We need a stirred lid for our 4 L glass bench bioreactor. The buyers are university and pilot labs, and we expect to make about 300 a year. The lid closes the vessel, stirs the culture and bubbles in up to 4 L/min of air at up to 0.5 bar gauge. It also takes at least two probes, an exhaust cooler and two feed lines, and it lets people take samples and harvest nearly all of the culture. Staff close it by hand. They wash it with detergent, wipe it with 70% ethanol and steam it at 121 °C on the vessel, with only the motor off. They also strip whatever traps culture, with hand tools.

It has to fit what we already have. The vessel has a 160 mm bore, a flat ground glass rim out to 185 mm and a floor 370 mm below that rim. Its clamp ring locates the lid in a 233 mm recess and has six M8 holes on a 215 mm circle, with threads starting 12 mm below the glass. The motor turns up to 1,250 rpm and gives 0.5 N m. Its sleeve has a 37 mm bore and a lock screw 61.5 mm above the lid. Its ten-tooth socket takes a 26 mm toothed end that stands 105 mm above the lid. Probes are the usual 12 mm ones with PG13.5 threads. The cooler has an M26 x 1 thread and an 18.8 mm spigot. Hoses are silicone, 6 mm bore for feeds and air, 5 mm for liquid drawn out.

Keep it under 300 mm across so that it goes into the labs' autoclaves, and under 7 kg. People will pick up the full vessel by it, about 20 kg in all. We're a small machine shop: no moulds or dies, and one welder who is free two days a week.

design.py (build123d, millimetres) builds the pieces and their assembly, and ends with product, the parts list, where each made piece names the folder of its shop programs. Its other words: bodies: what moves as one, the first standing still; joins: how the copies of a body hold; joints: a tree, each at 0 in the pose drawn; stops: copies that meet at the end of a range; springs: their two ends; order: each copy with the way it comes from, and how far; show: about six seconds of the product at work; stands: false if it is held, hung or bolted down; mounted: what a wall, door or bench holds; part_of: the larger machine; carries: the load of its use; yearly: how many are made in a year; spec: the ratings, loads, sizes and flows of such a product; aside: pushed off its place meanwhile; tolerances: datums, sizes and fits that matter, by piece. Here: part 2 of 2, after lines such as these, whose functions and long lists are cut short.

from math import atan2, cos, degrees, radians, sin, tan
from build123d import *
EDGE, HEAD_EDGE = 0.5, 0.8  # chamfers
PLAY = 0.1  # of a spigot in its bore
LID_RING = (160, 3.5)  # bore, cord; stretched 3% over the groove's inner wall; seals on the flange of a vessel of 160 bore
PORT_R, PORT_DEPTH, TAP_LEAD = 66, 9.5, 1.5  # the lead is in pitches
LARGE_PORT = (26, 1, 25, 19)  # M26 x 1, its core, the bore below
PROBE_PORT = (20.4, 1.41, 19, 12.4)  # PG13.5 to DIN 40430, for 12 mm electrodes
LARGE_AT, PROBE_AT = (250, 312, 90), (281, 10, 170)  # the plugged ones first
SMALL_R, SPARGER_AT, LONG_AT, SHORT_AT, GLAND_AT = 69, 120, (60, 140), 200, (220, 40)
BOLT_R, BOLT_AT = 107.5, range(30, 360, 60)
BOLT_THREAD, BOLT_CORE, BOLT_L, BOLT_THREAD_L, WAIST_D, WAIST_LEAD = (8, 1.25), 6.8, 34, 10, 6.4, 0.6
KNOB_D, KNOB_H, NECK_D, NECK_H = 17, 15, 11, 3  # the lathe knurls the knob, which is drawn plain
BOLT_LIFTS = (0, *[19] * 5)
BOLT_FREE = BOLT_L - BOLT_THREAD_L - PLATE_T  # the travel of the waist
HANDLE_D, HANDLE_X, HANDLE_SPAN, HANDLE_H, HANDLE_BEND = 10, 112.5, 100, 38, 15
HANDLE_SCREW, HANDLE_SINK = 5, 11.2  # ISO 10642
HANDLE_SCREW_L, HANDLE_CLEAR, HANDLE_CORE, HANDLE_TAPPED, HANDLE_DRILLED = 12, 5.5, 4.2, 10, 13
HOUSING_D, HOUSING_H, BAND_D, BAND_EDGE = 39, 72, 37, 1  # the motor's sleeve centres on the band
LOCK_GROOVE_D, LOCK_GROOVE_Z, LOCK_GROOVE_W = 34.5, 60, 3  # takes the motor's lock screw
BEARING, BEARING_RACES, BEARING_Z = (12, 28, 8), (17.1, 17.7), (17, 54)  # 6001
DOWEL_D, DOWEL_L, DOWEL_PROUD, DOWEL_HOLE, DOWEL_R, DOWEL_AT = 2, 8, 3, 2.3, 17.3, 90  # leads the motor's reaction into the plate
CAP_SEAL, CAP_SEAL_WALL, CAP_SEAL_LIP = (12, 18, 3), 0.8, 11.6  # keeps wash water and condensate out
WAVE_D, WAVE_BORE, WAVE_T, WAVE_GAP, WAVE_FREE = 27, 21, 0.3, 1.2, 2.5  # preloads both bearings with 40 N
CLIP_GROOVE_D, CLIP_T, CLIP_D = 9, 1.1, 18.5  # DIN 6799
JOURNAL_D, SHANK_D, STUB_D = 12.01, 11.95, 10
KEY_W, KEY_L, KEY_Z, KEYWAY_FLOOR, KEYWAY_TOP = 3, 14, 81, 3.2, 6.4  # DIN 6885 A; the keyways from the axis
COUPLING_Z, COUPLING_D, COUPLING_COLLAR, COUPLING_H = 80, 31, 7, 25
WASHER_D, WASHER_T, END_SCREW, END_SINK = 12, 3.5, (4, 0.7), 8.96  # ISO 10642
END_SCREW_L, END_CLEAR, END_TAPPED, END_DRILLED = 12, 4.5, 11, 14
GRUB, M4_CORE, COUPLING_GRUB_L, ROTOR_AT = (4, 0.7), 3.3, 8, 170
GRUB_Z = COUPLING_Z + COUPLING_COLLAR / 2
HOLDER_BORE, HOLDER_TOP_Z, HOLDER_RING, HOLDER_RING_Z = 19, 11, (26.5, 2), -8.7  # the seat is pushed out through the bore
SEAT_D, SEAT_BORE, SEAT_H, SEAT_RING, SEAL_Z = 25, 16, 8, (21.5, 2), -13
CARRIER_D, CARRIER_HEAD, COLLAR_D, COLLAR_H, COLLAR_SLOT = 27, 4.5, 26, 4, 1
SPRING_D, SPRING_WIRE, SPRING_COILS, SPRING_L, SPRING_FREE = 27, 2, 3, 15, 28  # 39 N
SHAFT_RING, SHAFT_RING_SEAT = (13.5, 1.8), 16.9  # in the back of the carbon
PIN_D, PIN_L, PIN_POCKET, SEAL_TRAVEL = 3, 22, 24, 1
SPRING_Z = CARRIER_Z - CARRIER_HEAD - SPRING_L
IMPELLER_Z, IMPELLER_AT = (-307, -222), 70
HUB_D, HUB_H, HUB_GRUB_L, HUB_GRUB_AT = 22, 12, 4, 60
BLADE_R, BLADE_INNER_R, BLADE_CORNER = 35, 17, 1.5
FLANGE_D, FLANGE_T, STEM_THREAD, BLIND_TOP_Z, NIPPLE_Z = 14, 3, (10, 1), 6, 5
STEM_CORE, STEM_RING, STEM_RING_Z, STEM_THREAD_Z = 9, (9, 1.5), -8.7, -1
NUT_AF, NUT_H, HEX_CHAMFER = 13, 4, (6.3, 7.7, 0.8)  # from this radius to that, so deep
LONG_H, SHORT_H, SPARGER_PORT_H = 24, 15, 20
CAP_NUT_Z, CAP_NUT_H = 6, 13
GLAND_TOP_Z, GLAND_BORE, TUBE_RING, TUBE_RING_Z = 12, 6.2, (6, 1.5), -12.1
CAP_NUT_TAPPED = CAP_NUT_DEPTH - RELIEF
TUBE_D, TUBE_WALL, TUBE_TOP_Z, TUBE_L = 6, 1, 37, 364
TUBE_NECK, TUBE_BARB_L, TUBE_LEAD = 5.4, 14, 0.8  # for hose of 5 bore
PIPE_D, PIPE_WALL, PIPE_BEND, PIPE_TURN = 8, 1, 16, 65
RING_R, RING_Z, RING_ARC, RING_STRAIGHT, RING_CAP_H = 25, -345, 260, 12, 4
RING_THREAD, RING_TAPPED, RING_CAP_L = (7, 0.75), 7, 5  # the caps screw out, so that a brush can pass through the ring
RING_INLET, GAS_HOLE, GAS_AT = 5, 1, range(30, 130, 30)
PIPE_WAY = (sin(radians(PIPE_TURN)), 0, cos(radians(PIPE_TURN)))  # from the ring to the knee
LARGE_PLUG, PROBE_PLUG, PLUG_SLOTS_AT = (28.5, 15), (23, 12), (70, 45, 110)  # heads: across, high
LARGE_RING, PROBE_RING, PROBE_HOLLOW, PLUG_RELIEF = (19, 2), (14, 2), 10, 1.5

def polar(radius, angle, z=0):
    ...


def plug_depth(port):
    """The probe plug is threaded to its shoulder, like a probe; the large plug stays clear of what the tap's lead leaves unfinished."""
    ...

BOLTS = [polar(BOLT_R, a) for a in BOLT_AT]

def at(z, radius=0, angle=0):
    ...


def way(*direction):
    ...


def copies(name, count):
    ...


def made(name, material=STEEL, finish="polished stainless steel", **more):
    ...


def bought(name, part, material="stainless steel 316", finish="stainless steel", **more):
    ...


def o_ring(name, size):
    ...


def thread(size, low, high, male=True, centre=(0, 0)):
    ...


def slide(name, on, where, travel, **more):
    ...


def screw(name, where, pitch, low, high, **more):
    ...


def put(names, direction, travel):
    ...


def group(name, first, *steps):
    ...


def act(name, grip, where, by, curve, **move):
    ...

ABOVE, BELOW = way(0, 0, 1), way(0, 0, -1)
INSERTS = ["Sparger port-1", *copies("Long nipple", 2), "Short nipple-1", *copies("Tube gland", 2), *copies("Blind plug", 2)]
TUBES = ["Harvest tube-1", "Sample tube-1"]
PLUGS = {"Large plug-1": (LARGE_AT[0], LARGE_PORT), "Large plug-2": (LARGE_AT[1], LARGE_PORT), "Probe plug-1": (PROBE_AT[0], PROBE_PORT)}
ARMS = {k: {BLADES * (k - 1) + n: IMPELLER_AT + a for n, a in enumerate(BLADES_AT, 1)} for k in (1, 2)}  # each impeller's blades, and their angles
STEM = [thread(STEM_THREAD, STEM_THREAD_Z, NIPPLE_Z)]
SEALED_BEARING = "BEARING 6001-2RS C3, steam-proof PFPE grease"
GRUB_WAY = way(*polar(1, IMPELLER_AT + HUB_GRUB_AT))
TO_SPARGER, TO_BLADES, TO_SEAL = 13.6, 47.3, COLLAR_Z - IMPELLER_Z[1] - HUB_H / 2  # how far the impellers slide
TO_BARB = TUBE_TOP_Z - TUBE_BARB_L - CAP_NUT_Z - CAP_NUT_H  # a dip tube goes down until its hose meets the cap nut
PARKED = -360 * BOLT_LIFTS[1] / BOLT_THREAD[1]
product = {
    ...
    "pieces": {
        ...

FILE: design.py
        **made("Sparger cap", threads=[thread(RING_THREAD, -RING_CAP_L, -PLUG_RELIEF)]),
        **made("Long nipple", threads=STEM),
        **made("Short nipple", threads=STEM),
        **made("Blind plug", threads=[thread(STEM_THREAD, STEM_THREAD_Z, BLIND_TOP_Z)]),
        **made("Tube gland", threads=[thread(STEM_THREAD, STEM_THREAD_Z, GLAND_TOP_Z)]),
        **made("Port nut", threads=[thread(STEM_THREAD, 0, NUT_H, False)]),
        **made("Cap nut", threads=[thread(STEM_THREAD, 0, CAP_NUT_TAPPED, False)]),
        **made("Ferrule", "PEEK", "#c8b89c plastic"),
        **made("Harvest tube"),
        **made("Sample tube"),
        **made("Large plug", threads=[thread(LARGE_PORT, -plug_depth(LARGE_PORT), -PLUG_RELIEF)]),
        **made("Probe plug", threads=[thread(PROBE_PORT, -plug_depth(PROBE_PORT), -PLUG_RELIEF)]),
        **bought("Lid O-ring", "O-ring {} x {}".format(*LID_RING), "rubber EPDM", "black rubber"),  # drawn as stretched
        **o_ring("Holder O-ring", HOLDER_RING),
        **o_ring("Seat O-ring", SEAT_RING),
        **o_ring("Shaft O-ring", SHAFT_RING),
        **o_ring("Insert O-ring", STEM_RING),
        **o_ring("Tube O-ring", TUBE_RING),
        **o_ring("Large plug O-ring", LARGE_RING),
        **o_ring("Probe plug O-ring", PROBE_RING),
        **bought("Handle screw, thread lock", f"ISO10642 M{HANDLE_SCREW}x{HANDLE_SCREW_L}"),
        **bought("End screw, thread lock", f"ISO10642 M{END_SCREW[0]}x{END_SCREW_L}"),
        **bought("Coupling set screw, nylon patch", f"ISO4026 M{GRUB[0]}x{COUPLING_GRUB_L}"),
        **bought("Hub set screw", f"ISO4026 M{GRUB[0]}x{HUB_GRUB_L}"),  # wetted, so without thread lock
        **bought("Drive pin", f"ISO2338 {PIN_D}x{PIN_L}"),
        **bought("Housing pin", f"slotted spring pin ISO 8752 {DOWEL_D} x {DOWEL_L}", "stainless spring steel 301"),  # drawn as fitted
        **bought("Cap seal", "radial shaft lip seal {} x {} x {}".format(*CAP_SEAL), "rubber FKM", "black rubber"),
        **bought("Key", f"parallel key DIN 6885 A {KEY_W} x {KEY_W} x {KEY_L}"),
        **bought("Circlip", f"DIN6799 {CLIP_GROOVE_D}"),
        **bought("Wave washer", f"bearing preload wave washer {WAVE_D} x {WAVE_BORE} x {WAVE_T}, {WAVE_FREE} high when free", "stainless spring steel 301", flexible=True),
        # The balls that hold each outer ring to its inner ring are left out
        **bought("Bearing outer ring", SEALED_BEARING, "stainless steel 440C"),
        **bought("Bearing inner ring", SEALED_BEARING, "stainless steel 440C"),
        **bought("Seal seat", "lapped silicon carbide seat for a 14 mm mechanical seal", "ceramic SiC", "dark grey ceramic", grams=6),
        **bought("Carbon face", "lapped carbon ring with drive flats for a 14 mm mechanical seal", "graphite", "black", grams=2),
    },
    "bodies": {
        "frame": ["Headplate-1"],
        "rotor": ["Shaft-1", *copies("Bearing inner ring", 2), "Bearing spacer-1", "Circlip-1", "Key-1", "Coupling-1", "Coupling set screw, nylon patch-1",
                  "End washer-1", "End screw, thread lock-1", "Seal spring-1", "Spring collar-1", "Drive pin-1"],
        "seal face": ["Face carrier-1", "Carbon face-1", "Shaft O-ring-1"],
        **{f"impeller {k}": [f"Impeller hub-{k}", *[f"{piece}-{n}" for piece in ("Blade stalk", "Blade") for n in ARMS[k]]] for k in ARMS},
        **{f"set screw {k}": [f"Hub set screw-{k}"] for k in ARMS},
        **{f"clamp screw {k}": [name] for k, name in enumerate(copies("Clamp screw", len(BOLTS)), 1)},
        **{f"plug {k}": [name] for k, name in enumerate(PLUGS, 1)},
        **{f"cap nut {k}": [f"Cap nut-{k}"] for k in (1, 2)},
        **{f"dip tube {k}": [name] for k, name in enumerate(TUBES, 1)},
    },
    "joins": [
        *[[name, "Shaft-1", "press"] for name in copies("Bearing inner ring", 2)],
        ["Housing pin-1", "Bearing housing-1", "press"],
        ["Cap seal-1", "Bearing cap-1", "press"],
        ["Lid O-ring-1", "Headplate-1", "press"],  # it clings by its stretch
        # TIG, under argon; fixtures set the blades' pitch and height, and aim the sparger by its port's flats
        *[[f"Blade stalk-{n}", other, "weld"] for k in ARMS for n in ARMS[k] for other in (f"Impeller hub-{k}", f"Blade-{n}")],
        ["Sparger pipe-1", "Sparger port-1", "weld"],
        ["Sparger pipe-1", "Sparger ring-1", "weld"],
    ],
    "joints": [
        {"name": "stir", "type": "hinge", "on": "frame", "moves": "rotor", "at": at(0), "axis": ABOVE},
        slide("seal face", "rotor", at(SEAL_Z), [-SEAL_TRAVEL, 0]),
        *[slide(f"impeller {k}", "rotor", at(IMPELLER_Z[k - 1]), travel, type="turn-slide", after={f"set screw {k}": 360}, holds_by=[f"Hub set screw-{k}", "Shaft-1"])
          for k, travel in ((1, [-TO_SPARGER, TO_BLADES]), (2, [-TO_BLADES, TO_SEAL]))],
        *[screw(f"set screw {k}", at(z), GRUB[1], 0, HUB_GRUB_L + EDGE, on=f"impeller {k}", axis=GRUB_WAY) for k, z in enumerate(IMPELLER_Z, 1)],
        # Once its thread is through the plate, a clamp screw slides on its waist and need not turn
        *[screw(f"clamp screw {k}", at(0, BOLT_R, a), BOLT_THREAD[1], -lift, BOLT_L - lift) for k, (a, lift) in enumerate(zip(BOLT_AT, BOLT_LIFTS), 1)],
        *[screw(f"plug {k}", at(0, PORT_R, a), port[1], 0, PORT_DEPTH) for k, (a, port) in enumerate(PLUGS.values(), 1)],
        # A cap nut is drawn tight; it has two turns to spare
        *[screw(f"cap nut {k}", at(0, SMALL_R, a), STEM_THREAD[1], 0, GLAND_TOP_Z - CAP_NUT_Z) for k, a in enumerate(GLAND_AT, 1)],
        # A slackened dip tube also turns, and without a hose it can be pushed right through
        *[slide(f"dip tube {k}", "frame", at(0, SMALL_R, a), [-TO_BARB, TUBE_L], comes_out=True, after={f"cap nut {k}": 360},
                holds_by=[f"Ferrule-{k}", TUBES[k - 1]]) for k, a in enumerate(GLAND_AT, 1)],
    ],
    "stops": [
        {"joint": "seal face", "at": -SEAL_TRAVEL, "between": ["Face carrier-1", "Drive pin-1"]},
        {"joint": "seal face", "at": 0, "between": ["Carbon face-1", "Seal seat-1"]},
    ],
    "springs": [{"copy": "Seal spring-1", "from": ["rotor", at(SPRING_Z)], "to": ["seal face", at(SPRING_Z + SPRING_L)]}],
    "order": [
        *[group(f"impeller {k}", f"Impeller hub-{k}", *[put(f"{piece}-{n}", way(*polar(1, a)), 30) for piece in ("Blade stalk", "Blade") for n, a in ARMS[k].items()],
                put(f"Hub set screw-{k}", GRUB_WAY, 30)) for k in ARMS],
        group("sparger", "Sparger ring-1",
              put("Sparger pipe-1", way(*polar(PIPE_WAY[0], SPARGER_AT, PIPE_WAY[2])), 20), put("Sparger port-1", ABOVE, 10),
              *[put(f"Sparger cap-{k}", way(*polar(1, SPARGER_AT + side * (RING_ARC / 2 + 90))), 10) for k, side in ((1, 1), (2, -1))],
              put("Insert O-ring-1", ABOVE, 35)),
        *[group(f"insert {k}", name, put(f"Insert O-ring-{k}", ABOVE, 40), *([put(f"Tube O-ring-{name[-1]}", BELOW, 5)] if "gland" in name else []))
          for k, name in enumerate(INSERTS[1:], 2)],
        *[group(f"plug {k}", name, put(name.replace("-", " O-ring-"), BELOW, 5)) for k, name in enumerate(PLUGS, 1)],
        group("housing", "Bearing housing-1", put("Housing pin-1", BELOW, 10)),
        group("cap", "Bearing cap-1", put("Cap seal-1", ABOVE, 5)),
        group("spindle", "Shaft-1",
              put(["Bearing inner ring-1", "Bearing outer ring-1"], ABOVE, 90), put("Bearing spacer-1", ABOVE, 90),
              put(["Bearing inner ring-2", "Bearing outer ring-2"], ABOVE, 60), put("Circlip-1", way(0, -1, 0), 25),
              put("@housing", BELOW, 410), put("Wave washer-1", ABOVE, 50), put("@cap", ABOVE, 50),
              put("Key-1", way(*polar(1, ROTOR_AT)), 10), put("Coupling-1", ABOVE, 30), put("End washer-1", ABOVE, 10),
              put("End screw, thread lock-1", ABOVE, 20), put("Coupling set screw, nylon patch-1", way(*polar(1, ROTOR_AT)), 20)),
        group("seat", "Seal seat-1", put("Seat O-ring-1", ABOVE, 10)),
        group("holder", "Seat holder-1", put("Holder O-ring-1", ABOVE, 25), put("@seat", BELOW, 15)),
        group("face", "Carbon face-1", put("Shaft O-ring-1", BELOW, 5)),
        {"put": ["Headplate-1"]},
        put(copies("Handle", 2), ABOVE, 10),
        put(copies("Handle screw, thread lock", 4), BELOW, 20),
        put("@spindle", ABOVE, 345),
        put("@holder", BELOW, 345),
        put("@face", BELOW, 320),
        put("Face carrier-1", BELOW, 320),
        put("Seal spring-1", BELOW, 320),
        put("Spring collar-1", BELOW, 310),
        {**put("Drive pin-1", way(*polar(1, ROTOR_AT)), 30), "aside": {"Spring collar-1": way(0, 0, PIN_D - COLLAR_SLOT + PLAY)}},
        put("@impeller 2", BELOW, 140),
        put("@impeller 1", BELOW, 50),
        put("@sparger", BELOW, 40),
        *[put(f"@insert {k}", BELOW, 40) for k in range(2, len(INSERTS) + 1)],
        put(copies("Port nut", len(INSERTS)), ABOVE, 30),
        put(copies("Ferrule", 2), ABOVE, 10),
        put(copies("Cap nut", 2), ABOVE, 20),
        put(TUBES, ABOVE, TUBE_L),
        *[put(f"@plug {k}", ABOVE, 15) for k in range(1, len(PLUGS) + 1)],
        put(copies("Clamp screw", len(BOLTS)), ABOVE, 40),
        put("Lid O-ring-1", BELOW, 350),
    ],
    "show": [{"move": {f"clamp screw {k}": PARKED for k in range(2, len(BOLTS) + 1)}, "seconds": 1.5}, {"move": {"stir": 1800}, "seconds": 4.5, "steady": True}],
    "carries": [{"on": copies("Handle", 2), "newtons": 200, "way": ABOVE}],  # lifted with the full vessel
    "tolerances": {
        "Shaft": {"features": [{"at": [0, JOURNAL_D / 2, z + BEARING[2] / 2], "size": "h5"} for z in BEARING_Z]},
        "Bearing housing": {"features": [{"at": [0, BEARING[1] / 2, BEARING_Z[0] + BEARING[2] / 2], "size": "H7"},
                                         {"at": [0, BAND_D / 2, (LOCK_GROOVE_Z + LOCK_GROOVE_W + HOUSING_H) / 2], "size": "f7"}]},
    },
    "spec": {
        "mates": [["Headplate-1", "PG13.5 port"], ["Headplate-1", "electrode 12 hole"]],
        "wetted": ["Headplate-1", "Lid O-ring-1", "Shaft-1", "Seat holder-1", "Seal seat-1", "Carbon face-1", "Face carrier-1", "Seal spring-1", "Spring collar-1",
                   "Impeller hub-1", "Blade stalk-1", "Blade-1", "Sparger pipe-1", "Sparger ring-1", "Sparger cap-1", "Hub set screw-1", "Drive pin-1",
                   *[f"{name} O-ring-1" for name in ("Holder", "Seat", "Shaft", "Insert", "Tube", "Large plug", "Probe plug")], *INSERTS, *TUBES, *PLUGS],
        "meets": ["water", "ethanol", "autoclave"],
        "range_c": [5, 121],
        "celsius": [5, 121],
        "bar": 0.5,
        "rpm": 1250,
        "grams": 5900,
        "loads": [{"joint": "stir", "newton_metres": 0.5}],  # both impellers at top speed take 0.36, seals and bearings 0.09
        "flows": [
            {"of": "air", "bar": 0.5, "in": at(SPARGER_PORT_H - 1, SMALL_R, SPARGER_AT), "out": at(RING_Z + PIPE_D / 2 - PIPE_WALL / 2, RING_R, SPARGER_AT + GAS_AT[-1]), "bore": GAS_HOLE},
            *[{"of": "water", "bar": 0.5, "in": at(TUBE_TOP_Z - TUBE_L + 1, SMALL_R, a), "out": at(TUBE_TOP_Z - 1, SMALL_R, a), "bore": TUBE_D - 2 * TUBE_WALL} for a in GLAND_AT],
        ],
        "acts": [
            act("turn the coupling to check the seal", "Coupling-1", at(GRUB_Z, COUPLING_D / 2, 90), [["Carbon face-1", "Seal seat-1"], ["Cap seal-1", "Shaft-1"], "Seal spring-1", "grease"],
                [[0, 0], [2, 100], [10, 75], [360, 75]], joint="stir", source="worked"),
            act("loosen an impeller's set screw", "Hub set screw-2", at(IMPELLER_Z[1], HUB_D / 2, IMPELLER_AT + HUB_GRUB_AT), [["Hub set screw-2", "Shaft-1"]],
                [[0, 0], [3, 1200], [30, 10], [360, 5]], joint="set screw 2", hold="Shaft-1"),
            act("slide an impeller", "Blade-4", at(IMPELLER_Z[1], BLADE_R - 4, IMPELLER_AT), [["Impeller hub-2", "Shaft-1"]],
                [[0, 0], [1, 0.6], [40, 0.5]], joint="impeller 2.slide", hold="Shaft-1", source="worked"),
            act("lift", "Handle-1", at(HANDLE_H, HANDLE_X), ["weight"], [[0, 0], [2, 58], [350, 58]], mate="vessel flange", source="worked"),
            act("wind a clamp screw through the plate", "Clamp screw-2", at(BOLT_LIFTS[1] + NECK_H + KNOB_H / 2, BOLT_R + KNOB_D / 2, BOLT_AT[1]),
                [["Clamp screw-2", "Headplate-1"]], [[0, 0], [-10, 0.1], [360 * (BOLT_FREE - BOLT_LIFTS[1]) / BOLT_THREAD[1], 0.1]], joint="clamp screw 2", source="worked"),
            act("tighten a clamp screw", "Clamp screw-1", at(NECK_H + KNOB_H / 2, BOLT_R + KNOB_D / 2, BOLT_AT[0]), ["lid O-ring on the glass"],
                [[0, 0], [10, 10], [2010, 15], [2270, 500], [2340, 1000]], mate="clamp ring of the vessel"),
            act("unscrew a plug", "Large plug-1", at(LARGE_PLUG[1] / 2, PORT_R + LARGE_PLUG[0] / 2, LARGE_AT[0]), [["Large plug-1", "Large plug O-ring-1"], ["Large plug-1", "Headplate-1"]],
                [[0, 0], [3, 1500], [15, 700], [145, 20], [2500, 10]], joint="plug 1"),
            act("put in a probe", "Headplate-1", at(0, PORT_R, PROBE_AT[1]), ["the probe's O-ring"], [[0, 0], [5, 1], [118, 1], [120, 5]], mate="electrode 12"),
            act("fitting nut", "Cap nut-1", at(CAP_NUT_Z + CAP_NUT_H / 2, SMALL_R + NUT_AF / 2, GLAND_AT[0]), [["Ferrule-1", "Tube gland-1"], ["Cap nut-1", "Ferrule-1"]],
                [[0, 0], [3, 500], [90, 30], [360, 10], [360 * (GLAND_TOP_Z - CAP_NUT_Z) / STEM_THREAD[1], 5]], joint="cap nut 1"),
            act("slide a dip tube", "Sample tube-1", at(TUBE_TOP_Z - TUBE_BARB_L / 2, SMALL_R, GLAND_AT[1]), [["Tube O-ring-2", "Sample tube-1"], ["Ferrule-2", "Sample tube-1"]],
                [[0, 0], [0.5, 12], [2, 8], [40, 8]], joint="dip tube 2", source="worked"),
            act("hose on barb", "Long nipple-1", at(LONG_H, SMALL_R, LONG_AT[0]), ["stretch of the hose"], [[0, 0], [3, 18], [15, 28]], mate="hose"),
            act("mount the motor", "Coupling-1", at(COUPLING_Z + COUPLING_H), ["the motor's sleeve and teeth"], [[0, 0], [4, 5], [45, 3]], mate="motor"),
        ],
    },
}
